Tea growers and the contractors who work for them need to weed, spray and inspect young plantings without walking every row or driving a tractor over the roots. They need a driverless, battery-electric field robot that straddles one row and carries a tool beneath it. It works alone on soft, rutted, sloping ground in rain and mud, turns on narrow headlands, and travels between farms on a 750 kg trailer.

A small firm builds it to order, 30 a year, each for a single customer. It is a sheet-metal and welding shop with turning and milling. It can't pay for press dies or moulds, and its oven can't heat-treat castings. Works cost should stay below 25,000 euros.

Customers already own tools that bolt up from below with four M10 on 400 × 40 mm and two 8 mm dowels 300 mm apart. People will sit and lean on the robot.

| Need | Target or limit |
|---|---|
| Bushes | 700 mm high, 500 mm wide, rows 1.5 m apart |
| Length, width, height | 2.2, 2.0, 1.4 m at most |
| Mass, empty | 550 kg at most |
| Tool | 120 kg; 24 V, 10 A and a CAN bus |
| Speed | 1.2 m/s |
| Slope, with tool | climb 10° on soft soil; stand parked on 15° |
| Headland | turn round within 2.6 m |
| Supply | 48 V; 4 h at a mean 1,000 W |
| Battery exchange | by two people, no piece above 35 kg |
| Weather | IP54 for running gear and electrics |
| Blow on one wheel | 4,000 N upward or rearward at the hub, or sideways at the ground |
| People | 800 N sitting on any ledge; 200 N leaning on the top |
| Emergency stop | from both sides; one failed contact must not defeat it |

## Design

**What the row leaves me**

The bush takes a space 500 mm wide and 700 mm high, so no axle can cross under the body. The robot becomes two side pods joined by a bridge. I put the tunnel's roof at 830 mm and the pods' inner faces 556 mm apart. The tyres stand 970 mm apart, centre to centre, in the alleys.

I estimate 430 kg empty, but adding up the pieces gives 484 kg. I therefore size for 604 kg with the tool, or 1,480 N on each wheel with the tool central. There is no suspension. It would add four more guided joints to pay for, and at walking pace the tyres do enough. The price is that a rut can leave the weight on one diagonal: 604 × 9.81 / 2 = 2,960 N on each of two wheels, and 3,300 N on the nearer one if the full tool hangs under one beam. That case governs the fatigue of legs and axles.

**Turning in 2.6 m**

Steering only the front wheels is cheapest. Even if they could turn about the middle of the rear axle, the nose corner would lie 1,620 mm ahead and 735 mm aside, and would sweep a circle of 3.56 m. Skid steering fails too: the tyres resist sideways at 700 mm from the centre and push at only 485 mm, so the robot would turn only with its wheels spinning, and would tear the soil.

So all four wheels steer, by ±95°, which also gives crab travel. Turning on the spot, the pod corners sweep 2 × √(920² + 735²) = 2,355 mm.

The steering axis passes through the tyre's centre. A standing tyre then resists with about 1,480 N × 0.83 × 0.168 m / √8 = 73 Nm, or 81 beside a tool under one beam. A 1.91 Nm servo motor through a 100:1 worm at 50% efficiency gives 95 Nm; I rate the axis at 85, with a peak of 190. On the rut's diagonal the tyre asks up to twice 81, which the peak covers. A planetary reducer would waste less, but would need a brake; the worm holds its angle. A torque limiter slips at 220 Nm if a leg strikes a stump, below the reducer's momentary 275. An encoder ring on the kingpin itself keeps the true angle after a slip.

The hollow kingpin runs in two opposed taper roller bearings of 50 mm bore. A 4,000 N side blow, 840 mm below the upper one, puts about 33 kN on the lower.

**One leg, on the outside**

A fork with two legs would be stiffer, but its inner leg would trap the wheel and stand beside the crop. A single outer leg leaves the wheel free to come off inward. The leg stands 38 mm from the tyre's side.

I weighed a welded steel leg against a casting. It needs a crown, a hollow for cables and a drum for the drive, which means many seams 120 times a year. All four corners take the same shape, so one sand-casting pattern serves them all. The fork is A356 with a 7 mm wall, doubled round the inner bend. It goes out for T6 treatment before milling. I estimate 115 MPa at that bend under the side blow, against a yield of 165; the first casting must be loaded to prove it.

The wheel drive lies in line with the axle, inside the wheel's dish and the leg's foot. A 2.4 Nm motor through 64:1 at 90% gives 138 Nm, and 3,000 rpm gives 47 rpm, or 1.42 m/s. On a 10° slope in soft soil, with rolling resistance at a tenth of the weight, the robot needs 1,610 N × 0.29 m = 467 Nm; four wheels rated at 135 give 540. The reducer bears 200 Nm rated and 360 peak, above the drive's 135 and 300. A spring-applied 4 Nm brake behind each motor holds 256 Nm at the wheel. Two release screws free it, so that a dead robot can be towed.

Price decides the wheel: a stock 4.5J × 13 car rim with a 165/75 R13 tyre.

**Frame and skin**

The frame is S355 tube, sawn and welded: two 80 × 60 × 4 beams across four 60 × 40 × 4 rails. At a wheel, the side blow makes 4,000 N × 0.80 m = 3.2 kNm. Rails 352 mm apart take it as 9.1 kN each, 264 mm from the beam's edge; with the wheel's weight that is about 250 MPa, and the sideways push adds some 20, against 355. In ruts, 1,780 N to either side gives 1,780 × 800 / 352 × 264 / 11,500 = ±93 MPa at the beams' welds; their fatigue life must be worked out before release, and gussets added if it falls short. Customers' tools bolt to bosses welded through both walls of each beam. The rails' nut holes are drilled after welding, through one template, so distortion doesn't move them.

Moulded covers would look softer, but 30 sets can't pay for moulds. The pods are 1.5 mm S235 steel, laser-cut, folded, and rolled to one 270 mm shoulder. The left half of the robot is the right half turned round, so both sides share their pieces. The welded shell clears the welded frame by 6.5 mm a side, and its fixing holes are oversize. Each side box sits on four brackets bolted to the frame, so a sitter's weight bypasses the skin.

**Power, cables and stopping**

One 100 Ah pack would weigh about 55 kg. Two of 50 Ah weigh 27.5 kg each, one per pod, on drawers that open 400 mm under the shoulder hatches. Four servo drives stand on the aluminium deck, each near its corner, and the deck spreads their heat.

Three cables per wheel pass down the kingpin's 25 mm bore, where they twist with the steering. A post above grips them, so the twist doesn't reach the plugs. In the leg they meet the drive's leads at a connector that can be drawn out and mated in the hand.

Both stop buttons act through a two-channel relay on two contactors in series, on the drives' torque-off inputs and on the brakes' supply. A welded contactor bars the reset.

**Building and mending it**

The order is: frame, pod floors, steering units, legs with their drives, wheels, deck, batteries, shell, side boxes, and last the bridge top. A battery comes out after three plugs and four screws. A wheel drive comes out towards the crop after its wheel, the leg's upper cover, its plug and six screws: it is 112 mm across and passes the drum's 114 mm bore. The bridge top lifts off after eight wing nuts, reached through the hatches, and three plugs beneath it.

**Check against the brief**

- Bushes: met on firm ground. 812 mm under the tool socket's cap and 556 mm between the pods. That is only 28 mm a side, but the pods end 725 mm up, above the bushes. Where the tyres sink over 25 mm, row-keeping within those 28 must be tested. Steering beyond about 35° swings a tyre into the row's 500 mm, so larger angles belong on the headland. In 1.5 m rows the boxes pass the next bushes by about 360 mm.
- Size: met. 1,980 mm long with the wheels straight and 2,004 at most while steering, 1,777 wide over screw heads, 1,243 high.
- Mass: 430 kg estimated, 484 added up; to be weighed.
- Tool: bolt pattern, CAN bus and supply met, as 300 W at 24 V is 12.5 A. The 120 kg are to be tested: hung under one beam, they take the nearer hub axles to an estimated ±262 of ±350 MPa in ruts, and the nearer forks to ±57 of ±60.
- Speed: met, 1.42 m/s.
- Slope: met for torque, 540 Nm against 467 climbing and 1,024 against 445 parked. Grip and softer soil are to be tested.
- Headland: met, 2,355 mm.
- Supply: met at the stated draw with new packs. 2 × 48 V × 50 Ah = 4.8 kWh, of which four hours take 4. Below 4 / 4.8 = 83% of their capacity, the packs must be replaced.
- Battery exchange: met, 27.5 kg.
- IP54: to be tested. Legs, steering bearings and electrical units are sealed one by one, since the shell only sheds rain and drains below. The isolators and reset buttons are therefore bought sealed to IP54 or better, contacts included, and so are the stack light, radio, satellite antenna, navigation receiver and ring encoders. The stop buttons are specified to IP65, but their contacts lie under the shell and must be ordered sealed too.
- Wheel blow: to be tested. The sideways one is the hardest, at 115 of 165 MPa in the fork and about 270 of 355 in the rails.
- People: to be tested. I estimate 140 of 235 MPa in the box brackets and 134 in the box cover under a sitter, and 135 in the skins with 3 mm of sag under a lean on the top. Common folding sheet can yield from 140, which would leave cover and skins little in hand. Both are therefore S235, with a guaranteed yield of 235, which is 235 / 135 = 1.7 times the stress; how it folds and rolls has to be tried.
- Emergency stop: met by the circuit, to be proved on each robot.
- Working alone: open. The one camera looks forward; safety-rated detection of people all round must be added before the robot runs unattended.
- Trailer: not shown. If 750 kg is the gross weight, 484 leave 266 for the trailer itself, or 146 with the tool aboard; the buyer must be asked for its empty weight and bed size.
- Works cost: not costed; the parts list must be priced against the 25,000 euros before release. The car wheel, the shared left and right pieces, the single fork pattern and the die-free sheet metal serve it.

The weak spots come from leaving out suspension. In ruts I estimate ±51 MPa in the fork where about ±60 is allowed. A hub axle with 35 mm bearing seats would see ±338 where about ±355 is, and a full tool under one beam would take the nearer ones to 338 × 3,300 / 2,960 = ±377 MPa, past that limit. So the seats are 40 mm, in bearings of 68 mm outside. That gives 338 × (35 / 40)³ = ±226, or about ±235 since the 1 mm shoulder radius is sharper for a thicker axle, and 235 × 3,300 / 2,960 = ±262 beside that tool, where about ±350 is allowed.

The larger bearings leave the hub carrier 6 mm of wall, which the side blow bends at 4,000 N × 0.29 m / 24,000 mm³ = 48 MPa, against a yield of 240. The nearer forks reach 51 × 3,300 / 2,960 = ±57 MPa, barely under their limit, so axle, carrier and fork must all pass an endurance test before the robot works in deep ruts. If the fork fails, its 14 mm wall at the inner bend must grow. The axle's 1 mm shoulder radius must be ground, and an untreated fork must never be fitted.

design.py (build123d, millimetres) builds the pieces and their assembly, and ends with product, the parts list, where each made piece names the folder of its shop programs. Its other words: bodies: what moves as one, the first standing still; joins: how the copies of a body hold; joints: a tree, each at 0 in the pose drawn; stops: copies that meet at the end of a range; couples: gears, screws, belts and cables; rolls: how it runs on the floor; cables: drawn only; order: each copy with the way it comes from, and how far; show: about six seconds of the product at work; along: threaded on before the wire is fixed; carries: the load of its use; yearly: how many are made in a year; spec: the ratings, loads, sizes and flows of such a product; drives: what moves each axis; tools: tool points with their payload. Part 1 of 6:

FILE: design.py
"""Tea field robot: a row-straddling carrier with four steered and driven wheels. Front is -y; right and left are as seen from there."""
import functools
import math

from build123d import *


# ---------------------------------------------------------------- layout
TRACK, WHEELBASE = 970, 1400
TYRE_R, TYRE_W = 290, 168
STEER_RANGE, STEER_STOP = 95, 100  # software limit and buffered stop
STEER_RATIO, WHEEL_RATIO = 100, 64
LEAD = 0.5  # lead-in chamfer of bores and spigots
EDGE_BREAK = 0.3  # the cut edges of sheet metal are brushed or tumbled to this radius before it is painted, plated or anodised; they are drawn square
PILOT_PLAY, DOWEL_PLAY, WELD_PLAY = 0.04, 0.2, 0.25  # comes off each spigot; round a spring pin's free end; round a boss that is welded in
STATOR_BOND, FLOAT = 0.1, 1.5  # room for the epoxy round a stator; end clearance of a shaft in a reducer's bore
SHAFT_ROOT, FLANGE_ROOT = 1, 3  # radii at the loaded shoulders of axle and kingpin, the largest that the cones take, and behind the flanges of their housings
SEAT_GRIP, CUP_GRIP, KEY_GRIP = 0.014, 0.06, 0.03  # an m5 bearing seat; an R7 seat for a cup; a P9 keyway
BOND, STRETCH = 0.03, 0.98  # room for retaining compound; a rubber ring's free bore over its seat
CLEAR = {3: 3.4, 4: 4.5, 5: 5.5, 6: 6.6, 8: 9, 10: 11, 12: 13.5}  # ISO 273 medium
PITCH = {3: 0.5, 4: 0.7, 5: 0.8, 6: 1, 8: 1.25, 10: 1.5, 12: 1.75}
CLINCH_NUT = {4: (5.4, 7.9, 2), 5: (6.4, 8.7, 2), 6: (8.7, 11, 4)}  # self-clinching: hole, body, height
RIVET_NUT, NUT_SINK, NUT_NECK = {6: (9, 14), 8: (11, 16)}, 1.5, 6  # countersunk blind rivet nuts: hole, depth when set
FINE_PITCH, RELIEF_W, RELIEF_DEEP = 1.5, 3.15, 2.4  # the locknuts' threads; their relief, off the diameter

# ---------------------------------------------------------------- body shell
SKIN = 1.5  # sheet and inside bend radius
POD_IN, POD_OUT, ROOF_Z, SKIRT_Z = 278, 735, 1140, 725
SHELL_GAP = 6.5  # a side, between the welded shell and the welded frame
SHOULDER_R = 270
SHOULDER_X, SHOULDER_Z = POD_OUT - SHOULDER_R, ROOF_Z - SHOULDER_R  # origin of the pod's pieces
CREASE_Y, SLOPE, BROW_Y = 455, 20, 865
BROW_Z = ROOF_Z - (BROW_Y - CREASE_Y) * math.tan(math.radians(SLOPE))
TIP_Y, TIP_Z, CHIN_Y = 920, 850, 850
CHEEK_Y, CHEEK_Z, CHEEK_S = 562, 838, 180  # rear edge, its top, and its start down the slope
TOP_HALF, TOP_NOTCH_S, TOP_EDGE_S = 320, 104, 200  # S: down the slope from the crease
FACE_HALF, FACE_S, WING_S, FACE_H, FACE_LAP, CHIN_S = 134, 84, 194, 250, 22, 77
RIVET_D, RIVET_DEPTHS = 4, (30, 90, 150, 210)
WINDOW_W, WINDOW_H, WINDOW_DOWN, WINDOW_LAP, PANE_T, TAPE_T = 205, 180, 140, 9, 3, 1.1
STUD_X, STUD_YS, STUD_L, STUD_HEAD, STUD_HOLE = 300, (-380, -230, 230, 380), 12, 18, (13, 8)  # an arm reaches their wing nuts through the hatch, on either side of the pack
TOP_GAP, TOP_SEAL_T, TOP_SEAL_W = 1.4, 2, 8  # the studs' heads stop the top when its sponge is squeezed by 30 %
TAB_T, TAB_W, TAB_H, TAB_X, TAB_END, TAB_HOLE = 3, 40, 36, 308, 322, 14  # the hole lets the shell lie 4 off
BOW_T, BOW_W, BOW_Y, BOW_TOE, BOW_SCREW_Y, BOW_FEET, BOW_FOOT_W = 3, 36, 414, 364, 380, (255, 690), 44  # a bow at each jamb of a hatch stands on the beam
STIFFENER, STRINGER_X, TOP_RIB_L, TOP_RIB_YS = 25, 328, 540, (-230, 0, 230)  # angles under the pods' roofs and under the bridge top
SILL_T, SILL_W, SILL_H, SILL_HALF, SILL_SCREW_YS, SILL_SCREW_Z = 2, 22, 36, 348, (-320, -130, 130, 320), 852
CLIP, CLIP_HOLE, CLIP_X, CLIP_SS = (20, 20, 16), 10, 540, (70, 350)  # the stop button's lead hangs under the slope
LAMP_D, LAMP_Y, LAMP_TIERS, LAMP_PCD, LAMP_HOLE = 76, 345, (48, 52), 44, 14
LAMP_THREAD, LAMP_NECK, LAMP_PLUG = 64, 8, (12, 16)  # the red tier screws into the amber one, whose M12 plug reaches through the top
ANTENNA_AT, ANTENNA_D, ANTENNA_H, ANTENNA_FLANGE = (140, 46), 44, 22, 60
AERIAL_Y, AERIAL, AERIAL_STUD, AERIAL_NUT = 420, (30, 20, 70), (16, 18), (20, 3)  # the radio's stub stands behind the stack light: across foot and tip, and height
STOP_Y, STOP_Z, STOP_HOLE, GUARD_D, GUARD_T, GUARD_H = 800, 852, 22.3, 60, 1.5, 16  # IEC 60947-5-1, 22 mm

# Hatch: angles run from the top of the shoulder outward
HATCH_HALF, HATCH_FROM, HATCH_TO, HATCH_GAP, HATCH_T = 410, 24, 87.5, 4.5, 2
OPENING_HALF, OPENING_FROM, OPENING_TO = 396, 27, 85
SEAL_T, SEAL_WALL, SEAL_INSET = 4.9, 1.2, 0.3  # hollow sponge as fitted, 6 high when free: 130 N in all, 0.8 N m at the knob
HINGE_AT, HINGE_R, HINGE_Y, HINGE_T, HINGE_HUB = 13, 254, 300, 5, 12
NECK_R, NECK_W, RIB_H, RIB_FROM, RIB_TO = 69, 18, 15, 29, 80  # the swan neck runs on as a rib of the hatch
LUG_T, LUG_H, LUG_TIP, LUG_TAIL = 6, 30, 8, 90
HATCH_OPEN, REST_AT, REST_R, REST_HEAD = 140, 24.5, 258, 10  # it stops past centre, on a screw's head
PIVOT_WASHER = (8.4, 24, 2)  # ISO 7093
PIVOT_D, LINING_T, DISC_SPRING, DISC_FREE, DISC_FITTED = 8, 1.5, (8.2, 18, 1), 1.5, 1.15  # 1180 N: 3.8 N m of friction at each hinge, where the hatch's weight asks 1.5
LOCK_AT, LOCK_D, LOCK_FLAT, LOCK_SQUARE, LOCK_NUT = 81, 16, 14, 7.5, 20
LOCK_KNOB = (34, 8, 16)  # it turns the cam and lifts the hatch; the key only frees it
CAM_L, CAM_W, CAM_T = 31, 16, 3
RAMP_W, RAMP_DROP, RAMP_ANGLE = 9, 2.4, 12  # draws the hatch down onto its seal

# Side boxes
BOX_HALF, BOX_OUT, BOX_LOW, BOX_TOP = 475, 885, 630, 875
TRAY_T, TRAY_LIP, TRAY_EAR, TRAY_EAR_Z = 2, 44, 140, (818, 868)  # the cover lies on the two ears while its screws are out
BOX_BOLT_YS, BOX_BOLT_ZS, BOX_HOLE = (-390, -130, 130, 390), (803, 743), 10  # one row in the outer rail, one in the stubs under it
RIB_T, RIB_FLANGE, RIB_SPINE, RIB_TIP, RIB_TOE, RIB_THROAT = 3, 36, 42, 14, 115, 20  # a bracket in the box on each pair of bolts
RIB_OFFSET = 20  # from the bolts to the back of its web
BOX_SCREW_Y, BOX_SCREW_Z = 420, 656
CLEAT_W, CLEAT_H, CLEAT_T, CLEAT_X, CLEAT_Z, CLEAT_PITCH = 20, 44, 2, 751, 845, 22
GROMMET_D, GROMMET_Z, GROMMET_YS = 25, 851, {"safe": -262, "logic": -85, "left pack": 45, "main": 88, "right pack": 238}
CORE_D, CORE_APART, CORE_PLAY = 9, 3.6, 0.2  # thin-walled 25 mm2 cores run in pairs, set off on the diagonal
BOX_SHIM = (8.4, 36)  # it spans gap and skin, in the skin's slots, so that the bolts clamp solid
BOLT_SLOT, GROMMET_SLOT = 44, 32  # open below, so that the shell lifts off past the boxes
BOX_SEAL, BOX_SQUEEZE = 5, 1.5

# ---------------------------------------------------------------- frame
FRAME_Z = 830  # top of the rails, underside of the beams
BEAM_W, BEAM_H, BEAM_WALL, BEAM_HALF, BEAM_Y = 80, 60, 4, 722, 396
RAIL_W, RAIL_H, RAIL_WALL, RAIL_HALF = 40, 60, 4, 820
INNER_X, OUTER_X = 355, POD_OUT - SKIN - SHELL_GAP - RAIL_W / 2
TIE_Y, TIE_L, VENT_D = 100, OUTER_X - INNER_X - RAIL_W, 6
STUB_L = FRAME_Z - RAIL_H - SKIRT_Z  # the stubs end behind the skirt
FRAME_HOLE, FRAME_WASHER = 10, (18, 1.6)  # deck and floors may lie 2 off the rivet nuts, whose holes are drilled in the welded frame
TOOL_BOLTS, TOOL_DOWELS, TOOL_BOSS_D, TOOL_PROUD, TOOL_THREAD = (400, 40), (300, 0), 20, 3, 22  # four M10 and two 8 mm dowel holes under each beam
TOW_Y, TOW_T, TOW_W, TOW_DOWN, TOW_HOLE = 300, 10, 70, 22, 22  # eyes under the inner rails, above the skirt's edge
PLATE_T, PLATE_W, PLATE_L, TONGUE_X, TONGUE_W = 10, 200, 220, -195, 50
DECK_T, DECK_HALF, DECK_END, DECK_SCREW_Y = 3, BEAM_Y - BEAM_W / 2 - 4, POD_OUT - SKIN - SHELL_GAP, 320
FLOOR_T, FLOOR_GAP, FLOOR_SCREW_YS, UPSTAND_H = 2, 5, (480, 760), 54
PLATE_GAP, BEAD_GAP = 3, 8  # between floor and corner plate; over the ties, where the 4 mm fillets lie
DECK_Z = FRAME_Z + DECK_T

# ---------------------------------------------------------------- fork: origin at the wheel's centre, x outward
FORK_T, FORK_HALF, FORK_EDGE, FORK_BEND, DRAFT = 7, 75, 12, 20, 1  # wall; half the leg's depth; radius of its edges, and of its bends; draft from y = 0
LEG_IN, LEG_OUT, FOOT_IN = 122, 215, 84
CROWN_LOW, CROWN_TOP, CROWN_R, CROWN_BLEND = 334, 410, 110, 60
BACK_LINE = [(LEG_OUT, 338), (125, CROWN_TOP)]
BELLY_LINE = [(88, CROWN_LOW), (LEG_IN, 290), (LEG_IN, 130), (FOOT_IN, 80)]
HAUNCH = [(30, CROWN_LOW), (66, 342), (96, 342), (130, 294), (LEG_IN, 220)]  # inside, the wall follows this line round the bend, and is twice as thick there
PAD, CAST_FILLET = 2, 3  # each milled seat stands proud of the casting; the cup's feet
BOSS_D, BOSS_BORE, BOSS_LID, BOSS_SEAT, BOSS_PORT, BOSS_PORT_Z, CROWN_RING_T = 126, 112, 16, 104, 25, 368, 6
LEG_SOCKET, LEG_PLUG, LEG_THREAD = (26, 40), (28, 55), (25, 8)  # the in-line connector's halves and its coupling thread, across and long
COUPLING_AT, HOLDER_Z, HOLDER_W, HOLDER_T, HOLDER_PAD = (158, 0, 280), 258, 16, 2.5, (24, 137)  # it stands in a spring clip, on a pad in the leg: across, and its face
BUNG_FROM, BUNG_D, BUNG_L = 52, 27, 15  # the port squeezes its rubber by a tenth
BOSS_TOP, BOSS_LOW, FOOT_FACE = CROWN_TOP + PAD, CROWN_LOW - PAD, LEG_OUT + PAD
DRUM_D, DRUM_FROM, DRUM_PILOT, DRUM_PLAY, DRUM_FLANGE, DRUM_PCD, DRUM_THREAD = 148, 38, 114, 0.16, 28, 132, 21
DRAIN_D, DRAIN_X = 10, 150  # drain and breather at the foot's lowest point
COVER_T, GASKET_T, GASKET_GAP = 3, 1.5, 1.25  # the rubber is squeezed by a sixth
FOOT_COVER_D, FOOT_HOLE, FOOT_PCD = 136, 100, 118
KNEE_COVER, KNEE_SCREWS, KNEE_HOLE, KNEE_CORNER = (92, 116), (72, 96), 74, 8  # down the slope, across

# ---------------------------------------------------------------- wheel and its drive: z along the axle from the tyre's middle, outward
RIM_R, RIM_HALF, RIM_FLANGE_R, RIM_WELL_R, RIM_T, DISC_T = 165, 57, 181, 148, 3.5, 3.5  # 4.5J x 13
RIM_HOLES, RIM_HOLE_D, DISC_CONE = 20, 21, ((106, -70), (141, -34))
TREAD_PITCHES, TREAD_DEPTH, TREAD_GROOVE = 56, 9, 4.4
WHEEL_PCD, WHEEL_PILOT, WHEEL_STUD, WHEEL_STUD_L = 100, 56, 12, 32  # 4 x 100, M12 x 1.5
STUD_HOLE_D, STUD_KNURL, KNURL_TEETH = 12.5, 12.8, 30  # the knurl cuts into the reamed hole
NUT_FLATS, NUT_H, NUT_SEAT, NUT_CLEAR, NUT_TAPER = 19, 18, 14, 0.5, math.tan(math.radians(30))  # 60 degree cone seat
HUB_FACE, HUB_D, HUB_FLANGE, HUB_NOSE, HUB_NOTCH = -45, 138, 11, 10, 16  # the notches let the carrier's screws pass
# Everything from here to the encoder lies inside the wheel and the foot
HUB_BEARING = (40, 68, 19, 14.5, 14)  # 32008 X: bore, outside, width, width of the cup, cone angle
HUB_SEAL, SEAL_SLEEVE, SLEEVE_GRIP, LIP_GRIP = (50, 68, 10), (52, 65, 0.8), 0.09, 0.6  # cassette seal; its sleeve's track and flinger; the sleeve on the axle, and the lips on the track
HUB_CONES = (-22, 30)  # backs of the two cones
HUB_THREAD, HUB_NUT, HUB_STUB, HUB_STUB_FROM, HUB_END = 35, (52, 8), 28, 39, 75
SPLINE_M, SPLINE_TEETH, SPLINE_ANGLE, SPLINE_SHIFT, SPLINE_PLAY = 1, 26, 20, 0.8, 0.04  # JIS D 2001 spline 28 x 26 x 1: 53 MPa on its flanks at 300 N m
SPLINE_FROM, SPLINE_NECK = 51, 24  # roots as deep as a gear hob cuts, and a neck for it to run out
CARRIER_FROM, CARRIER_D, CARRIER_FLANGE, CARRIER_SPIGOT, CARRIER_WAIST, CARRIER_HOLE = -33, 80, 12, 4, 61, 8.4
GEAR_FROM, GEAR_TO, GEAR_D, GEAR_PILOT, GEAR_SPIGOT, TIE_PCD, TIE_BOLT_L = 42, 112, 112, 80, 3, 100, 140
GEAR_DOWEL, GEAR_DOWEL_PCD, CLOCK_PIN = (8, 20, 8), 96, (4, 10, 5)  # diameter, length, and what stands out: two dowels carry the wheel's torque, and a pin clocks each further joint
# The spigot alone centres the reducer. Its dowels are slotted spring pins, 8.5 across when free: they grip in both holes, give where these lie 0.1 apart, and each shears at 21 kN, where 300 N m ask 3.1
CUP_PLUG_H, CUP_PLUG_T, CUP_PLUG_GRIP = 2, 0.4, 0.08  # DIN 443: a cup plug shuts the hole behind each of these hollow pins against the wheel's spray
ROTOR_BEARING = (17, 30, 7)  # 6903
MOTOR_WALL, MOTOR_TO, MOTOR_LIP = 118, 159, 26
LEAD_HOLE, LEAD_R, LEAD_CROSS, LEAD_AT = 8.5, 49.5, 7, 151  # the motor's lead leaves through the end shield, so that the drive passes the drum's bore
STATOR_D, STATOR_BORE, STATOR_FROM, STATOR_L, STATOR_RIM, WINDING_L = 85, 63, 124.5, 23, 2, 5.5
ROTOR_BORE, ROTOR_GAP, ROTOR_OVER, ROTOR_SHOULDER, ROTOR_COLLAR = 51, 0.6, 2, 21, 54
SHIELD_FROM, SHIELD_TO, SHIELD_PLAY = 157, 166, 0.3  # the rear bearing finds its own place before its bond sets
SHAFT_D, SHAFT_FROM, SHAFT_TO = 14, 90, 205.5
SUN_KEY, BRAKE_KEY = (5, 5, 14, 3, 99), (5, 5, 16, 3, 176)
BRAKE_D, BRAKE_L, BRAKE_PCD, BRAKE_DISC, BRAKE_HUB = 87, 36.3, 72, 6, (24, 18)
RELEASE_PCD, RELEASE_L, RELEASE_PARK = 60, 28, 2  # two M5 screws, turned home, draw the brake's armature off
MAGNET_D, MAGNET_L, MAGNET_SEAT = 6, 2.5, 6.1
PCB_T, PCB_R, PCB_HOLE = 1.6, 2, 3.2
SENSOR_PCB, SENSOR_SCREWS, SENSOR_SPACER = (70, 28), ((-30, 0), (30, 0)), 6

# ---------------------------------------------------------------- steering: z up from the fork's boss; all inside the pod
PIVOT_Z = TYRE_R + BOSS_TOP
PIN_BORE, PIN_SPIGOT, PIN_SPIGOT_L, PIN_FLANGE_D, PIN_FLANGE, PIN_PCD, DOWEL_D = 25, 60, 4, 108, 14, 84, 8
PIN_BEARING = (50, 80, 20, 15.5, 16)  # 32010 X
PIN_SEAL, V_RING = (60, 80, 8), (70, 6)
PIN_CONES, SLEEVE_L = (33, 139), 10  # the upper seal runs on a sleeve between cone and locknut
PIN_NUT_AT, NIPPLE_Z, RELIEF_Z, RELIEF_TURN, RELIEF_THREAD = PIN_CONES[1] + SLEEVE_L, 34, 122, 150, 8
GREASE_GROOVE = (12, 2, 120, 138)  # behind the upper cup: its cutter, depth, from, to
FACE_RING_T, FACE_RING_BORE, FACE_RING_PCD, FACE_RING_THREAD = 2, 63, 88, 8
PIN_THREAD, PIN_NUT, PIN_SEAT, PIN_SEAT_FROM, PIN_TOP = 45, (65, 10), 40, 160, 279
PIN_KEY = (12, 8, 70, 5, 196)
HOUSING_FROM, HOUSING_D, HOUSING_WAIST, HOUSING_FLANGE_D, HOUSING_FLANGE, HOUSING_PCD = PIN_FLANGE + V_RING[1] + FACE_RING_T, 96, 73, 146, 12, 122
PLATE_FROM = FRAME_Z - PIVOT_Z
PLATE_TO = PLATE_FROM + PLATE_T
ARM_T, ARM_HUB, ARM_W, ARM_L, BUFFER_R, BUFFER_D, BUFFER_L = 15, 72, 24, 95, 86, 22, 35
WORM_FROM = PIN_SEAT_FROM + ARM_T
WORM_H, WORM_CASE_D, WORM_CENTRES, WORM_HUB, WORM_PILOT, WORM_PCD, WORM_INLET = 80, 132, 63, 55, 86, 108, 72
WORM_TO, WORM_MID = WORM_FROM + WORM_H, WORM_FROM + WORM_H / 2
SERVO_W, SERVO_L, SERVO_PILOT, SERVO_PCD, SERVO_FLANGE, SERVO_SHAFT = 60, 126, 50, 70, 7, (14, 30)  # 60 mm servo frame
BRACKET_T, BRACKET_W, BRACKET_WEB, BRACKET_TOE, BRACKET_END = 4, 140, -72, -110, 58
BRACKET_SCREWS = ((-35, -97), (35, -97))
RING_Z, RING_D, RING_W, RING_HUB, RING_H, RING_GAP = WORM_TO + BRACKET_T, 81.5, 10, 56, 18, 0.2  # the reader works at an air gap of 0.1 to 0.35
SET_SCREW_Z, SET_SCREW_L, READER, READER_SCREWS = RING_W + 4, 8, (25, 35, 10), ((-58, -14), (-58, 14))
READER_SLIDE = 2  # the reader slides in its slots up to a plastic shim on the ring, and is tightened there
BUSH_BORE, BUSH_FLANGE, BUSH_L = 20, 29, 8
BUNDLE = {"wheel motor": (0, -4.6, 8), "brake": (3, 4.5, 5), "wheel encoder": (-3, 4.5, 5)}  # place and diameter of each cable in the kingpin
LOOP_Z = PIVOT_Z + PIN_TOP + 36  # where they arch over it
POST_T, POST_W, POST_HEEL, POST_Y, POST_SCREWS = 4, 44, 28, 70, ((0, -15), (0, 15))
POST_UP, POST_PITCH = LOOP_Z - FRAME_Z - BEAM_H, 34  # the wheel drive's cables pass the upper eye, the steering's the lower

# ---------------------------------------------------------------- electrics: all under the covers
BATTERY, BATTERY_X, BATTERY_Z = (340, 330, 170), 465, 906
TOE_L, TOE_W, TOE_T, TOE_SCREWS = 28, 26, 17, (372, 180)
BAIL, END_GRIP = (150, 42, 14, 95), (120, 25, 30, 115)  # the bail's width, reach, bar and height; a grip's length, depth, width and height
DRAWER_T, DRAWER_HALF, DRAWER_H, DRAWER_FROM, DRAWER_TO, DRAWER_WINDOW = 3, 173, 46, 265, 680, (280, 220)  # its screws' tips pass 4.5 above the hatch's sill
RUNNER_L, RUNNER_DEEP, RUNNER_T, RUNNER_HS, RUNNER_BALL = 400, 19, 2, (53, 42, 31), 5  # telescopic runners, which open by their length: heights of the three rails
RUNNER_X, RUNNER_Z, RUNNER_SCREWS, DRAWER_SCREWS = 700, 930, (-45, -205, -365), (-65, -245, -385)  # front end and middle; the screws, from that end
RUNNER_LEVER, RUNNER_STOP, RUNNER_STOP_Y, RUNNER_THREAD = (8, 12), (8, 5), 10, 5
SLIDE_T, SLIDE_FOOT, SLIDE_H, SLIDE_FROM, SLIDE_TO = 4, 60, 116, 305, 685  # the angles end clear of the pack's cores along the deck's edge
SLIDE_Y, SLIDE_FEET = DRAWER_HALF + RUNNER_DEEP + SLIDE_T, ((-175, 26), (-90, 48), (90, 48), (175, 26))  # from the middle of its heel
DRIVE, DRIVE_AT, DRIVE_FEET = (140, 140, 34), (460, 282), (120, 120)
SOCKET_H = 14
DRIVE_SOCKETS = {"wheel motor": (0, 45, 18), "brake": (-22, 45, 12), "wheel encoder": (22, 45, 14), "steering motor": (48, 20, 16), "steering encoder": (48, 45, 14),
                 "ring encoder": (-48, 20, 12), "supply": (0, -10, 22), "bus in": (-22, -45, 14), "bus out": (22, -45, 14), "safe in": (-48, -20, 16), "safe out": (48, -32, 16)}
PANEL_AT, PANEL_W, PANEL_H, PANEL_TOP, PANEL_FOOT, PANEL_T = (560, 282), 140, 95, 110, 26, 2
PANEL_SCREWS, PANEL_HOLES, PANEL_HOLE_X, PANEL_HOLE = ((-16, -50), (-16, 50)), (-44, 8, 48), 73, 22.3
SHELL_SOCKET_AT, SHELL_SOCKET = (24, 48), (28, 50, 25)  # its diameter, its height with the plug in, and its depth behind the panel
RACK, RACK_Y, RACK_T, RACK_MOUNTS, MOUNT = (360, 280), -150, 3, (320, 240), (20, 20)
RACK_Z = DECK_Z + MOUNT[1] + RACK_T
COMPUTER, COMPUTER_AT, COMPUTER_FEET = (140, 200, 60), (-95, 0), (110, 170)
RECEIVER, RECEIVER_AT, RECEIVER_FEET = (110, 70, 30), (85, -70), (90, 0)
IO_PCB, IO_AT, IO_FEET, IO_UP = (150, 100), (80, 45), (140, 90), 20
TUB, TUB_WALL, TUB_SCREWS, LID_T, PORT_THREAD = (180, 130, 60), 3, (166, 116), 5, 16  # the board's sealed box; M12 sockets screw into its lid, each over its header
IO_PLUGS = {"supply": (-50, -40), "relay": (-20, -40), "computer": (10, -40), "tool": (40, -40), "right bus": (66, -14), "left bus": (66, 14), "lamp": (50, 40), "right stop": (25, 40), "radio": (0, 40),
            "left stop": (-25, 40), "right reset": (-50, 40), "left reset": (-66, 14)}
CHOPPER, CHOPPER_AT, CHOPPER_FEET = (240, 80, 40), (0, 300), (210, 50)
SPLITTER, SPLITTER_AT, SPLITTER_FEET = (220, 70, 45), (0, 200), (190, 0)
SHELF_X, SHELF_Z = 810, BOX_LOW + TRAY_T
FUSE, FUSE_Y, CONTACTOR, CONTACTOR_YS = (60, 110, 45), 212, (56, 80, 72), (100, 12)
CONVERTER, CONVERTER_Y, RELAY, RELAY_Y, SHELF_FEET = (100, 160, 45), -200, (90, 80, 110), -325, (0, 64)
RESISTOR, RESISTOR_Y, RESISTOR_FEET, CHARGE_RELAY, CHARGE_RELAY_Y = (76, 30, 18), -48, (64, 0), (76, 36, 50), -86
PERCH_T, PERCH_W, PERCH_FOOT, PERCH_H, PERCH_SCREWS = 3, 90, 67, 125, ((-30, 55), (30, 55))
EYE, EYE_UP, EYE_FEET, PERCH_Y = (110, 36, 28), 102, (60, 0), 365
TOOL_SOCKET_AT, TOOL_SOCKET_THREAD = (-45, 128), 30

# The harness lies in rubber-lined P-clips: what crosses the robot on the deck, what runs along it on a tray above that
P_CLIP_W, P_CLIP_WALL, P_CLIP_LEGS, P_CLIP_REACH = 12, 2.3, 1.6, 8.5  # band and lining; both legs; from the bore to the screw
SIGNAL_D, SUPPLY_D, PAIR_D = 6, 12, 19  # a signal cable; a drive's supply, or two signal cables; two cores
DUCT_T, DUCT_UP, DUCT_CORNER = 3, 30, 8
DUCT_HALF = [(228, 0), (228, -300), (365, -300), (365, -212), (297, -212), (297, 212), (365, 212), (365, 300), (228, 300), (228, 70), (172, 70), (172, 315), (125, 315), (125, 70)]
DUCT_FEET = [(k * x, y) for k in (1, -1) for x, y in ((240, -288), (238, -25), (240, 288), (160, 260))]
GAP_Y, SUPPLY_X, LINK_X, LINK_Y, ARM_X, FINGER_X, RISER_X, EDGE_X = 205, 252, 273, 240, 330, 140, 202, 698  # lanes
SUPPLY_Y = DRIVE_AT[1] + DRIVE_SOCKETS["supply"][1]
RUNS = {  # each straight run: what it lies on, the clips' size, the way that their legs point, and their places
    "main": ("deck", PAIR_D, 90, [(x, GROMMET_YS["main"]) for x in (630, 400, 85)]),
    "left pack": ("deck", PAIR_D, -90, [(x, GROMMET_YS["left pack"]) for x in (630, 400, 130, -130, -400, -630)]),
    "left isolator": ("deck", PAIR_D, 0, [(-EDGE_X, -115)]),
    "logic": ("deck", PAIR_D, 90, [(x, GROMMET_YS["logic"]) for x in (630, 440, 250)]),
    "tool": ("deck", PAIR_D, 90, [(x, -GROMMET_YS["logic"]) for x in (-630, -400, -155)]),
    "safe": ("deck", SIGNAL_D, -90, [(x, 346) for x in (320, 135, -135, -320)]),
    "right panel": ("duct", SUPPLY_D, 180, [(RISER_X, 40)]),
    "left panel": ("deck", SUPPLY_D, 180, [(-RISER_X, -140)]),
    "rack": ("rack", SUPPLY_D, -90, [(-130, -19), (-60, -19)]),
    "left bus": ("duct", SIGNAL_D, 90, [(35, 12), (-165, 12)]),
    "tool switch": ("duct", SIGNAL_D, 180, [(100, 40)]),
    "roof": ("duct", SUPPLY_D, 0, [(FINGER_X, 300), (FINGER_X, 30)]),
    "radio": ("duct", SUPPLY_D, 180, [(-FINGER_X, 300), (-FINGER_X, 62)]),
    "shelf": ("shelf", SUPPLY_D, 180, [(60, -98), (60, -20)]),
    **{(name, k): run for k, s in enumerate((1, -1)) for name, run in {
        "panel": ("deck", SUPPLY_D, 90 - 90 * s, [(s * 584, s * 280)]),
        "panel gap": ("deck", SUPPLY_D, 90 * s, [(s * 320, s * GAP_Y)]),
        "bus": ("deck", SIGNAL_D, -90 * s, [(s * x, -s * GAP_Y) for x in (240, 320)]),
        "pack bus": ("panel", SIGNAL_D, 90 * s, [(s * 578, s * 222)]),
        "supply": ("duct", SUPPLY_D, 90 + 90 * s, [(s * SUPPLY_X, y) for y in (70, -150)]),
        "front supply": ("duct", SUPPLY_D, -90, [(s * ARM_X, -SUPPLY_Y)]),
        "rear supply": ("duct", SUPPLY_D, 90, [(s * ARM_X, SUPPLY_Y)]),
        "link out": ("duct", SUPPLY_D, 90 * s, [(s * ARM_X, -s * LINK_Y)]),
        "link": ("duct", SUPPLY_D, 90 - 90 * s, [(s * LINK_X, s * y) for y in (-120, 120)]),
        "link in": ("duct", SUPPLY_D, -90 * s, [(s * ARM_X, s * LINK_Y)])}.items()}}

UP, DOWN = (Align.CENTER, Align.CENTER, Align.MIN), (Align.CENTER, Align.CENTER, Align.MAX)


# ================================================================ sketches and patterns
def polar(r, angle):
    return r * math.cos(math.radians(angle)), r * math.sin(math.radians(angle))


def circle_of(count, pcd, start=0):
    return [polar(pcd / 2, start + 360 * k / count) for k in range(count)]


def corners_of(size, at=(0, 0)):
    """The corners of a rectangle; two points if one side is 0."""
    return sorted({(at[0] + i * size[0] / 2, at[1] + j * size[1] / 2) for i in (-1, 1) for j in (-1, 1)})


def both_sides(points):
    return [(k * x, k * y) for k in (1, -1) for x, y in points]


def on_shoulder(r, angle):
    return polar(r, 90 - angle)


def beside(points, t):
    """The line that runs t to the left of the given one."""
    ways = [(Vector(b) - Vector(a)).normalized() for a, b in zip(points, points[1:])]
    lefts = [Vector(-w.Y, w.X) for w in ways]
    mitres = [(a + b) / (1 + a.dot(b)) for a, b in zip(lefts[:1] + lefts, lefts + lefts[-1:])]
    return [(p[0] + t * m.X, p[1] + t * m.Y) for p, m in zip(points, mitres)]


def rounded(points, radii):
    """An outline; radii gives the corners that are rounded."""
    with BuildSketch() as outline:
        Polygon(*points, align=None)
        for corner, r in radii.items():
            fillet(outline.vertices().sort_by_distance(Vector(corner))[0], r)
    return outline.sketch


def bend_radii(points, t, r):
    """Radii of a folded sheet's face at each bend, where the metal lies to the left of points."""
    turns = [(b[0] - a[0]) * (c[1] - b[1]) - (b[1] - a[1]) * (c[0] - b[0]) for a, b, c in zip(points, points[1:], points[2:])]
    return {p: r + t * (turn > 0) for p, turn in zip(points[1:], turns)}


def folded(points, t, r=None):
    """Section of a folded sheet: the metal lies to the left of points, and the inside radius is r, or t."""
    far = beside(points, t)[::-1]
    return rounded(points + far, bend_radii(points, t, r or t) | bend_radii(far, t, r or t))


def sector(inner, outer, start, end):
    with BuildSketch() as band:
        with BuildLine():
            CenterArc((0, 0), inner, start, end - start)
            CenterArc((0, 0), outer, start, end - start)
            Line(polar(inner, start), polar(outer, start))
            Line(polar(inner, end), polar(outer, end))
        make_face()
    return band.sketch


def chamfered(steps):
    """(radius, z) points from (diameter, z) or (diameter, z, chamfer) corners."""
    plain = [Vector(s[0] / 2, s[1]) for s in steps]
    points = []
    for k, (p, step) in enumerate(zip(plain, steps)):
        ends = [p + (q - p).normalized() * step[2] for q in (plain[k - 1], plain[(k + 1) % len(plain)])] if len(step) > 2 else [p]
        points += [(e.X, e.Y) for e in ends]
    return points


def half_section(steps, roots=()):
    """roots: diameter, z and radius of each inside corner that is rounded."""
    with BuildSketch(Plane.XZ) as section:
        Polygon(*chamfered(steps), align=None)
        for d, z, r in roots:
            fillet(section.vertices().sort_by_distance((d / 2, z))[0], r)
    return section.sketch


def discs(points, d, plane=Plane.XY):
    with BuildSketch(plane) as circles:
        with Locations(*points):
            Circle(d / 2)
    return circles.sketch


def keyway(d, key, toward=(1, 0, 0), grip=KEY_GRIP):
    """Outline of a key on the floor of its keyway, in a shaft along z."""
    width, _, length, depth, middle = key
    with BuildSketch(Plane(Vector(toward) * (d / 2 - depth) + Vector(0, 0, middle), x_dir=(0, 0, 1), z_dir=toward)) as slot:
        SlotOverall(length - grip, width - grip)
    return slot.sketch


def keyed_bore(d, key, z, play=0.0, angle=0):
    width, height, _, depth, _ = key
    with BuildSketch(Plane.XY.offset(z)) as bore:
        Circle((d + play) / 2)
        Rectangle(d / 2 + height - depth + 0.3, width + play, rotation=angle, align=(Align.MIN, Align.CENTER))
    return bore.sketch


def blind_thread(d, depth):
    """A tapped hole along z, with the drill's run-out and point under it."""
    core, floor = d - PITCH[d], depth + 2 * PITCH[d]
    return turned([(0, 0), (d, 0), (d, depth), (core, depth), (core, floor), (0, floor + 0.3 * core)])


def clip_screws(base, origin=(0, 0)):
    """Where the screws of the P-clips on that base stand, from the origin."""
    return [tuple(Vector(p) + Vector(polar(d / 2 + P_CLIP_REACH, turn)) - Vector(origin))[:2] for on, d, turn, places in RUNS.values() if on == base for p in places]


def sharp_edges(solid):
    normals = {}
    for face in solid.faces():
        for edge in face.edges():
            normals.setdefault(edge, []).append(face.normal_at(edge.position_at(0.5)))
    return ShapeList(edge for edge, (a, *others) in normals.items() if any(a.dot(b) < 0.9 for b in others))


def slope_plane(end):
    """The sloping top of the front (-1) or rear (1) end: origin on the crease, y down the slope, z out of the sheet."""
    dy, dz = polar(1, SLOPE)
    return Plane((0, end * CREASE_Y, 0), x_dir=(end, 0, 0), z_dir=(0, end * dz, dy))


SIDE_VIEW = [(y, z - SHOULDER_Z) for y, z in ((CHIN_Y, SKIRT_Z), (TIP_Y, TIP_Z), (BROW_Y, BROW_Z), (CREASE_Y, ROOF_Z), (0, ROOF_Z))]
INNER_VIEW = beside(SIDE_VIEW, SKIN)[:-1]
INNER_R = SHOULDER_R - SKIN
POD_EDGE = POD_IN + SKIN - SHOULDER_X
HINGE, HATCH_REST = on_shoulder(HINGE_R, HINGE_AT), on_shoulder(REST_R, REST_AT)
HATCH_R = SHOULDER_R + HATCH_GAP
HATCH_FACE = HATCH_R + HATCH_T
LOCK_L = HATCH_FACE - math.sqrt(INNER_R ** 2 - CAM_L ** 2)  # the cam's tip bears on the inside of the skin
RAMP_EDGE = -CAM_W / 2 - RAMP_W
LOCK_PLANE = Plane(Plane.XZ.from_local_coords(on_shoulder(HATCH_FACE, LOCK_AT)), x_dir=Plane.XZ.from_local_coords(polar(1, -LOCK_AT)), z_dir=Plane.XZ.from_local_coords(on_shoulder(1, LOCK_AT)))
FACE_TILT = Pos(0, 0, ROOF_Z) * slope_plane(1).location  # where the rear bridge face stands
BOX_BOLTS, SILL_SCREWS = [(y, z) for z in BOX_BOLT_ZS for y in BOX_BOLT_YS], [(y, SILL_SCREW_Z) for y in SILL_SCREW_YS]
FLANK_HOLES = [(BOX_BOLTS, BOX_HOLE), (SILL_SCREWS, FRAME_HOLE), ([(y, GROMMET_Z) for y in GROMMET_YS.values()], GROMMET_D)]
CABLE_SLOTS = [(GROMMET_YS[a], GROMMET_YS[b], GROMMET_Z, GROMMET_SLOT) for a, b in (("safe",) * 2, ("logic",) * 2, ("left pack", "main"), ("right pack",) * 2)]
FLANK_SLOTS = [(y, y, BOX_BOLT_ZS[0], BOLT_SLOT) for y in BOX_BOLT_YS] + CABLE_SLOTS  # from, to, height, width


@functools.cache
def pod_room():
    """The room inside a pod. Its sheets meet along its edges, and the open corners are welded and ground flush."""
    outline = INNER_VIEW + [(-y, z) for y, z in INNER_VIEW[::-1]]
    with BuildPart() as room:
        with BuildSketch(Plane.XZ):
            add(rounded([(POD_EDGE, -SHOULDER_R), (INNER_R, -SHOULDER_R), (INNER_R, INNER_R), (POD_EDGE, INNER_R)], {(INNER_R, INNER_R): INNER_R}))
        extrude(amount=TIP_Y, both=True)
        with BuildSketch(Plane.YZ):
            add(rounded(outline, {(end * y, z): SKIN for y, z in INNER_VIEW[1:3] for end in (-1, 1)}))
        extrude(amount=POD_OUT, both=True, mode=Mode.INTERSECT)
    return room.part


def make_pod_skin():
    wrap = [f for f in pod_room().faces() if abs(f.normal_at().Y) < 0.01 and f.normal_at().X + f.normal_at().Z > 0]
    with BuildPart() as skin:
        for face in wrap:
            thicken(face, SKIN)
        with BuildSketch(Plane.XZ):
            add(sector(HINGE_R, HATCH_R, 90 - OPENING_TO, 90 - OPENING_FROM))
        extrude(amount=OPENING_HALF, both=True, mode=Mode.SUBTRACT)
        flank = Plane.YZ.offset(INNER_R).shift_origin((INNER_R, 0, -SHOULDER_Z))
        with BuildSketch(flank):
            for start, end, z, width in FLANK_SLOTS:
                with Locations(((start + end) / 2, z + width / 2)):
                    RectangleRounded(end - start + width, SHOULDER_R, width / 3, align=(Align.CENTER, Align.MAX))
        extrude(amount=SKIN, mode=Mode.SUBTRACT)
        extrude(discs([(STOP_Y, STOP_Z)], STOP_HOLE, flank), SKIN, mode=Mode.SUBTRACT)
        extrude(discs(SILL_SCREWS, CLEAR[8], flank), SKIN, mode=Mode.SUBTRACT)
        with BuildSketch(Plane.XY.offset(INNER_R)):
            with Locations(*[(STUD_X - SHOULDER_X, y) for y in STUD_YS]):
                SlotOverall(*STUD_HOLE)
        extrude(amount=SKIN, mode=Mode.SUBTRACT)
    return skin.part


def make_pod_end():
    """The three facets that close the right pod's tail and the left pod's nose."""
    with BuildPart() as end:
        for face in pod_room().faces().filter_by(lambda f: f.normal_at().Y > 0.01):
            thicken(face, SKIN)
    return end.part


def make_mirrored_pod_end():
    with BuildPart() as end:
        add(make_pod_end())
        mirror(about=Plane.XZ, mode=Mode.REPLACE)
    return end.part


def make_cheek():
    def under_slope(s, depth):
        p = (FACE_TILT * Pos(0, s, -depth)).position
        return p.Y, p.Z - SHOULDER_Z

    low, tip, brow, _ = INNER_VIEW
    outline = [low, tip, brow, under_slope(CHEEK_S, SKIN), under_slope(CHEEK_S, FACE_H - FACE_LAP), (CHEEK_Y, CHEEK_Z - SHOULDER_Z), (CHEEK_Y, low[1])]
    with BuildPart() as cheek:
        with BuildSketch(Plane.YZ):
            add(rounded(outline, {tip: SKIN, brow: SKIN}))
            with Locations(*[under_slope(WING_S + FACE_LAP / 2, depth) for depth in RIVET_DEPTHS]):
                Circle((RIVET_D + 0.2) / 2, mode=Mode.SUBTRACT)
        extrude(amount=SKIN / 2, both=True)
    return cheek.part


def make_shell_tab():
    """Welded inside the cheek; it stands on the corner plate"""
    with BuildPart() as tab:
        with BuildSketch(Plane.XZ):
            add(folded([(0, TAB_H), (0, 0), (TAB_END - POD_IN - SKIN, 0)], TAB_T))
        extrude(amount=TAB_W / 2, both=True)
        extrude(discs([(TAB_X - POD_IN - SKIN, 0)], CLINCH_NUT[6][0]), TAB_T, mode=Mode.SUBTRACT)
    return tab.part


def make_roof_bow():
    """Welded under roof and shoulder at the hatch's rear jamb; both its feet are screwed to the beam.
    On four of them the roof sags 0.4, and 3 under a 200 N lean; bows and tabs see 55 MPa at 3 g"""
    low, feet = FRAME_Z + BEAM_H - SHOULDER_Z, [x - SHOULDER_X for x in BOW_FEET]
    ankle, heel, under = low + 4 * BOW_T, feet[0] - BOW_FOOT_W / 2, INNER_R - BOW_W
    knee = (POD_EDGE + 2 * BOW_W, under)
    with BuildPart() as bow:
        with BuildSketch(Plane.XZ.offset(-BOW_Y)):
            add(sector(under, INNER_R, 0, 90))
            add(rounded([(0, under), (0, INNER_R), (POD_EDGE, INNER_R), (heel, ankle), (heel + BOW_FOOT_W, ankle), knee], {knee: BOW_W}))
            Polygon((feet[1] - BOW_FOOT_W / 2, ankle), (under + BOW_T, ankle), (feet[1] - BOW_FOOT_W / 2, under * 2 / 3), align=None)
            with Locations((0, ankle)):
                Rectangle(2 * SHOULDER_R, SHOULDER_R, align=(Align.CENTER, Align.MAX), mode=Mode.SUBTRACT)
        extrude(amount=BOW_T)
        for x in feet:
            with BuildSketch(Plane.YZ.offset(x)):
                add(folded([(BOW_TOE, low), (BOW_Y, low), (BOW_Y, ankle)], BOW_T))
            extrude(amount=BOW_FOOT_W / 2, both=True)
        extrude(discs([(x, BOW_SCREW_Y) for x in feet], TAB_HOLE, Plane.XY.offset(low)), BOW_T, mode=Mode.SUBTRACT)
    return bow.part


def make_mirrored_roof_bow():
    with BuildPart() as bow:
        add(make_roof_bow())
        mirror(about=Plane.XZ, mode=Mode.REPLACE)
    return bow.part


def stiffener(length):
    """An angle along y; its flange lies under z = 0, toward +x."""
    with BuildPart() as angle:
        with BuildSketch(Plane.XZ):
            add(folded([(STIFFENER, 0), (0, 0), (0, -STIFFENER)], SKIN))
        extrude(amount=length / 2, both=True)
    return angle.part


def make_roof_stringer():
    """From bow to bow, beside the bridge top's edge"""
    return stiffener(2 * (BOW_Y - BOW_T))


def make_top_rib():
    return stiffener(TOP_RIB_L)


def make_sill():
    """The flange of the hatch's sill, behind the box's seal. Four screws draw it and the flank against the box's back, which the frame carries"""
    top, flank = 2 * SILL_T, Plane.YZ.offset(INNER_R)
    with BuildPart() as sill:
        with BuildSketch(Plane.XZ):
            add(folded([(INNER_R, top - SILL_H), (INNER_R, top), (INNER_R - SILL_W, top)], SILL_T))
        extrude(amount=SILL_HALF, both=True)
        with BuildSketch(flank):
            for start, end, _, width in CABLE_SLOTS:
                with Locations(((start + end) / 2, 0)):
                    Rectangle(end - start + width, 2 * SILL_H)
        extrude(amount=-3 * SILL_T, mode=Mode.SUBTRACT)
        extrude(discs([(y, z - SHOULDER_Z) for y, z in SILL_SCREWS], CLINCH_NUT[6][0], flank), -SILL_T, mode=Mode.SUBTRACT)
    return sill.part


def make_hatch():
    with BuildPart() as hatch:
        with BuildSketch(Plane.XZ):
            add(sector(HATCH_R, HATCH_FACE, 90 - HATCH_TO, 90 - HATCH_FROM))
        extrude(amount=HATCH_HALF, both=True)
        with BuildSketch(LOCK_PLANE):
            Circle((LOCK_D + 0.3) / 2)
            Rectangle(2 * LOCK_D, LOCK_FLAT + 0.3, mode=Mode.INTERSECT)
        extrude(amount=-2 * HATCH_T, mode=Mode.SUBTRACT)
    return hatch.part


def seal_frame(wall=0):
    """A band round the opening, under the hatch's edge; set in by wall, it is the seal's hollow."""
    angle = SEAL_INSET + math.degrees(wall / HATCH_R)
    inset = math.radians(angle) * HATCH_R
    with BuildPart() as band:
        with BuildSketch(Plane.XZ):
            add(sector(HATCH_R - SEAL_T + wall, HATCH_R - wall, 90 - HATCH_TO + angle, 90 - HATCH_FROM - angle))
        extrude(amount=HATCH_HALF - inset, both=True)
        with BuildSketch(Plane.XZ):
            add(sector(HINGE_R, HATCH_FACE, 90 - OPENING_TO - angle, 90 - OPENING_FROM + angle))
        extrude(amount=OPENING_HALF + inset, both=True, mode=Mode.SUBTRACT)
    return band.part


def make_hatch_seal():
    """Its D section is drawn square"""
    with BuildPart() as seal:
        add(seal_frame())
        add(seal_frame(SEAL_WALL), mode=Mode.SUBTRACT)
    return seal.part


def make_hinge_arm():
    """A swan neck about the pivot; its straight leg meets the stop screw when the hatch stands open"""
    rest = Vector(HATCH_REST) - Vector(HINGE)
    leg = math.degrees(math.atan2(rest.Y, rest.X) - math.asin((NECK_W + REST_HEAD) / 2 / rest.length)) - HATCH_OPEN
    with BuildPart() as arm:
        with BuildSketch(Plane.XZ):
            add(sector(NECK_R, NECK_R + NECK_W, leg, 0))
            with Locations(polar((NECK_R + NECK_W / 2) / 2, leg)):
                SlotCenterToCenter(NECK_R + NECK_W / 2, NECK_W, rotation=leg)
            Circle(HINGE_HUB)
            Circle((PIVOT_D + 0.3) / 2, mode=Mode.SUBTRACT)
            with Locations((-HINGE[0], -HINGE[1])):
                add(sector(HATCH_R - RIB_H, HATCH_FACE, 90 - RIB_TO, 90 - RIB_FROM))
                Circle(HATCH_R, mode=Mode.INTERSECT)
        extrude(amount=HINGE_T / 2, both=True)
    return arm.part

def make_hinge_lug():
    """A rib under the shoulder that carries both the pivot and the stop"""
    with BuildPart() as lug:
        with BuildSketch(Plane.XZ):
            add(sector(INNER_R - LUG_H, INNER_R, 90 - OPENING_FROM + SEAL_INSET, 90))
            Polygon((0, INNER_R - LUG_H), (0, INNER_R), (-LUG_TAIL, INNER_R), (-LUG_TAIL, INNER_R - LUG_TIP), align=None)
        extrude(amount=LUG_T / 2, both=True)
        for point, d in ((HINGE, PIVOT_D), (HATCH_REST, 6)):
            extrude(discs([point], d, Plane.XZ), LUG_T, both=True, mode=Mode.SUBTRACT)
    return lug.part


def lock_cam_blank():
    with BuildPart() as cam:
        with BuildSketch():
            with Locations(((CAM_L - CAM_W / 2) / 2, -RAMP_W / 2)):
                RectangleRounded(CAM_L + CAM_W / 2, CAM_W + RAMP_W, CAM_W / 4)
            Circle(CAM_L, mode=Mode.INTERSECT)
            Rectangle(LOCK_SQUARE + 0.2, LOCK_SQUARE + 0.2, mode=Mode.SUBTRACT)
        extrude(amount=-CAM_T)
    return cam.part


def make_lock_cam():
    with BuildPart() as cam:
        add(lock_cam_blank())
        with BuildSketch(Plane.YZ):
            Polygon((RAMP_EDGE, -RAMP_DROP), (RAMP_EDGE + RAMP_DROP / math.tan(math.radians(RAMP_ANGLE)), 0), (RAMP_EDGE, 0), align=None)
        extrude(amount=2 * CAM_L, both=True, mode=Mode.SUBTRACT)
    return cam.part


# ================================================================ bridge
LAMP_SCREWS = circle_of(3, LAMP_PCD, 90)
TOP_RUN, TOP_DROP = polar(TOP_EDGE_S, SLOPE)
TOP_LINE = [(-CREASE_Y - TOP_RUN, -TOP_DROP), (-CREASE_Y, 0), (CREASE_Y, 0), (CREASE_Y + TOP_RUN, -TOP_DROP)]


def make_bridge_top():
    """Origin in the middle of its underside."""
    notch = [(-FACE_HALF, TOP_NOTCH_S), (FACE_HALF, TOP_NOTCH_S), (POD_IN, TOP_EDGE_S), (POD_IN, 2 * TOP_EDGE_S), (-POD_IN, 2 * TOP_EDGE_S), (-POD_IN, TOP_EDGE_S)]
    with BuildPart() as top:
        with BuildSketch(Plane.YZ):
            add(folded(TOP_LINE, SKIN))
        extrude(amount=TOP_HALF, both=True)
        with BuildSketch(slope_plane(-1), slope_plane(1)):
            Polygon(*notch, align=None)
        extrude(amount=2 * SKIN, both=True, mode=Mode.SUBTRACT)
        extrude(discs([ANTENNA_AT], ANTENNA_D + 1, slope_plane(1)), 2 * SKIN, both=True, mode=Mode.SUBTRACT)
        extrude(discs([(0, LAMP_Y)], LAMP_HOLE), SKIN, mode=Mode.SUBTRACT)
        extrude(discs([(0, AERIAL_Y)], AERIAL_STUD[0] + 0.3), SKIN, mode=Mode.SUBTRACT)
        extrude(discs([(x, LAMP_Y + y) for x, y in LAMP_SCREWS], CLEAR[4]), SKIN, mode=Mode.SUBTRACT)
    return top.part


def make_top_seal():
    """Sponge tape that runs under the top's edge, along both pods and over both faces"""
    edge = TOP_HALF - TOP_SEAL_W / 2 - 1
    half = [(x, CREASE_Y + polar(s, SLOPE)[0]) for x, s in ((edge, WING_S), (POD_IN, WING_S), (FACE_HALF, FACE_S - SKIN / 2))]
    rear = half + [(-x, y) for x, y in half[::-1]]
    loop = rear + both_sides(rear)[len(rear):]
    with BuildPart() as seal:
        with BuildSketch(Plane.YZ):
            add(folded(TOP_LINE[::-1], TOP_SEAL_T))
        extrude(amount=TOP_HALF, both=True)
        with BuildSketch():
            for way, mode in ((-1, Mode.ADD), (1, Mode.SUBTRACT)):
                Polygon(*beside(loop[-1:] + loop + loop[:1], way * TOP_SEAL_W / 2)[1:-1], align=None, mode=mode)
        extrude(amount=2 * TOP_DROP, both=True, mode=Mode.INTERSECT)
    return seal.part


def make_bridge_face():
    """The window panel with its two wings, square to the slope. Origin on the crease."""
    half = [(FACE_HALF, FACE_S), (POD_IN - SKIN, WING_S), (POD_IN - SKIN, WING_S + FACE_LAP)]
    with BuildPart() as face:
        extrude(folded(half[::-1] + [(-x, s) for x, s in half], SKIN), FACE_H, dir=(0, 0, -1))
        with Locations((0, FACE_S, -WINDOW_DOWN)):
            Box(WINDOW_W, 4 * SKIN, WINDOW_H, mode=Mode.SUBTRACT)
        extrude(discs([(WING_S + FACE_LAP / 2, -depth) for depth in RIVET_DEPTHS], RIVET_D + 0.2, Plane.YZ), POD_IN, both=True, mode=Mode.SUBTRACT)
    return face.part


def make_chin_plate():
    """Closes the bridge from the face's lower edge back to the beam"""
    half = [(POD_IN, CHIN_S), (POD_IN, WING_S), (FACE_HALF, FACE_S)]
    with BuildPart() as chin:
        with BuildSketch():
            Polygon(*half, *[(-x, s) for x, s in half[::-1]], align=None)
        extrude(amount=SKIN)
    return chin.part


def window_plate(t, opening=False):
    with BuildPart() as plate:
        with BuildSketch():
            RectangleRounded(WINDOW_W + 2 * WINDOW_LAP, WINDOW_H + 2 * WINDOW_LAP, WINDOW_LAP / 2)
            if opening:
                Rectangle(WINDOW_W, WINDOW_H, mode=Mode.SUBTRACT)
        extrude(amount=t)
    return plate.part


def make_window():
    return window_plate(PANE_T)


def make_window_tape():
    """Thick enough to follow the acrylic as it grows in the sun"""
    return window_plate(TAPE_T, opening=True)


# ================================================================ side boxes: origin on the flank, under the shelf
BOX_DEEP, BOX_HIGH = BOX_OUT - POD_OUT, BOX_TOP - BOX_LOW
BOX_ROOM = BOX_HALF - SKIN
CLEAT_SCREWS = [(CLEAT_X - POD_OUT, CLEAT_Z - BOX_LOW + k * CLEAT_PITCH / 2) for k in (-1, 1)]
BOX_SCREWS = [(y, BOX_SCREW_Z - BOX_LOW) for y in (-BOX_SCREW_Y, BOX_SCREW_Y)]
SHELF_SCREWS = [p for feet, ys in ((SHELF_FEET, (FUSE_Y, *CONTACTOR_YS, CONVERTER_Y, RELAY_Y)), (RESISTOR_FEET, (RESISTOR_Y, CHARGE_RELAY_Y))) for y in ys for p in corners_of(feet, (SHELF_X - POD_OUT, y))]


def make_box_tray():
    """Back, shelf and lip of a side box, with an ear at each end"""
    half, (ear_low, ear_top) = BOX_ROOM - 2 * TRAY_T, (z - BOX_LOW for z in TRAY_EAR_Z)
    with BuildPart() as tray:
        with BuildSketch(Plane.XZ):
            add(folded([(0, ear_top), (0, 0), (BOX_DEEP - SKIN, 0), (BOX_DEEP - SKIN, TRAY_LIP)], TRAY_T))
        extrude(amount=half, both=True)
        with BuildSketch(Plane.XY.offset(ear_low)):
            add(folded([(TRAY_EAR, BOX_ROOM), (0, BOX_ROOM), (0, -BOX_ROOM), (TRAY_EAR, -BOX_ROOM)], TRAY_T))
        extrude(amount=ear_top - ear_low, dir=(0, 0, 1))
        with Locations(*[(TRAY_EAR, end * (BOX_ROOM - TRAY_T / 2), ear_top) for end in (-1, 1)]):  # behind the seal, the ears rise to the cover
            Box(TRAY_EAR - 2 * BOX_SEAL, TRAY_T, BOX_HIGH - SKIN - ear_top, align=(Align.MAX, Align.CENTER, Align.MIN))
        for points, d in FLANK_HOLES:
            extrude(discs([(y, z - BOX_LOW) for y, z in points], d, Plane.YZ), TRAY_T, mode=Mode.SUBTRACT)
        extrude(discs(BOX_SCREWS, CLINCH_NUT[6][0], Plane.YZ.offset(BOX_DEEP)), -2 * TRAY_T, mode=Mode.SUBTRACT)
        extrude(discs(CLEAT_SCREWS, CLINCH_NUT[4][0], Plane.XZ), BOX_HALF, both=True, mode=Mode.SUBTRACT)
        extrude(discs(SHELF_SCREWS, CLEAR[5]), TRAY_T, mode=Mode.SUBTRACT)
        extrude(discs(clip_screws("shelf", (POD_OUT - SHELF_X, 0)), CLINCH_NUT[5][0]), TRAY_T, mode=Mode.SUBTRACT)
    return tray.part


def make_box_bracket():
    """Bolted to the frame through the tray's back; its lower arm is welded to the shelf, and the cover lies on the upper one.
    It sees 28 MPa at 3 g, 90 under a 300 N lean and 140 under a sitter of 800 N. The bolts lie on y = 0"""
    root, spine, top = TRAY_T + 3 * RIB_T, TRAY_T + RIB_SPINE, BOX_HIGH - SKIN
    throat, low, high = [(spine, TRAY_T + 2 * RIB_TIP), (spine, top - RIB_SPINE)], 4 * TRAY_T, TRAY_EAR_Z[1] - BOX_LOW - TRAY_T
    with BuildPart() as bracket:
        with BuildSketch(Plane.XZ.offset(-RIB_OFFSET)):
            add(rounded([(root, TRAY_T), (RIB_TOE, TRAY_T), (RIB_TOE, TRAY_T + RIB_TIP), *throat, (TRAY_EAR, top - RIB_TIP), (TRAY_EAR, top), (root, top)], dict.fromkeys(throat, RIB_THROAT)))
        extrude(amount=RIB_T)
        with BuildSketch(Plane.XY.offset(low)):
            add(folded([(root, RIB_OFFSET), (TRAY_T, RIB_OFFSET), (TRAY_T, RIB_OFFSET - RIB_FLANGE)], RIB_T))
        extrude(amount=high - low, dir=(0, 0, 1))
        for zs, d in ((BOX_BOLT_ZS, BOX_HOLE), ([SILL_SCREW_Z], FRAME_HOLE)):
            extrude(discs([(0, z - BOX_LOW) for z in zs], d, Plane.YZ.offset(TRAY_T)), RIB_T, mode=Mode.SUBTRACT)
    return bracket.part


def make_box_cover():
    """Outer face, top and ends from one blank. The two corner seams are welded shut before painting, but drawn open"""
    bend, seam = 2 * SKIN, 0.2
    with BuildPart() as cover:
        with BuildSketch(Plane.XZ):
            add(folded([(BOX_DEEP, 0), (BOX_DEEP, BOX_HIGH), (0, BOX_HIGH)], SKIN))
        extrude(amount=BOX_HALF - bend, both=True)
        extrude(folded([(0, -BOX_HALF), (BOX_DEEP, -BOX_HALF), (BOX_DEEP, BOX_HALF), (0, BOX_HALF)], SKIN), BOX_HIGH - bend, dir=(0, 0, 1))
        with Locations((0, 0, BOX_HIGH)):
            Box(BOX_DEEP - 2 * bend, 2 * (BOX_ROOM - seam), SKIN, align=(Align.MIN, Align.CENTER, Align.MAX))
        with Locations(*[(0, end * (BOX_HALF - SKIN / 2), 0) for end in (-1, 1)]):
            Box(BOX_DEEP - 2 * bend, SKIN, BOX_HIGH - SKIN - seam, align=(Align.MIN, Align.CENTER, Align.MIN))
        extrude(discs(BOX_SCREWS, CLEAR[6], Plane.YZ.offset(BOX_DEEP)), -SKIN, mode=Mode.SUBTRACT)
        extrude(discs(CLEAT_SCREWS, CLEAR[4], Plane.XZ), BOX_HALF, both=True, mode=Mode.SUBTRACT)
    return cover.part


def make_box_seal():
    """Keeps the rain that runs off the shoulder out of the box"""
    with BuildPart() as seal:
        with Locations((-BOX_SQUEEZE, 0, BOX_HIGH - SKIN)):
            Box(BOX_SEAL, 2 * BOX_ROOM - 1, BOX_SEAL, align=(Align.MIN, Align.CENTER, Align.MAX))
    return seal.part


def make_box_cleat():
    with BuildPart() as cleat:
        with BuildSketch():
            RectangleRounded(CLEAT_W, CLEAT_H, CLEAT_T)
        extrude(amount=CLEAT_T)
        extrude(discs(corners_of((0, CLEAT_PITCH)), CLEAR[4]), CLEAT_T, mode=Mode.SUBTRACT)
    return cleat.part


# ================================================================ fork: one hollow casting, parted at y = 0; origin at the wheel's centre
KNEE_RUN = Vector(BACK_LINE[0]) - Vector(BACK_LINE[1])
KNEE_PLANE = Plane(Plane.XZ.from_local_coords(Vector(BACK_LINE[1]) + KNEE_RUN / 2), x_dir=(KNEE_RUN.X, 0, KNEE_RUN.Y), z_dir=(-KNEE_RUN.Y, 0, KNEE_RUN.X)).offset(PAD)
FOOT_SCREWS, DRUM_SCREWS = circle_of(4, FOOT_PCD, 45), circle_of(6, DRUM_PCD)
PIN_BOLTS, DOWEL_AT = circle_of(6, PIN_PCD, 30), polar(PIN_PCD / 2, 180)
LID_UNDER, DRUM_BORE, DRUM_TO = BOSS_TOP - BOSS_LID, DRUM_D - 2 * FORK_T, FOOT_IN + FORK_EDGE
LEG_MIDDLE = (BELLY_LINE[1][1] + BELLY_LINE[2][1]) / 2
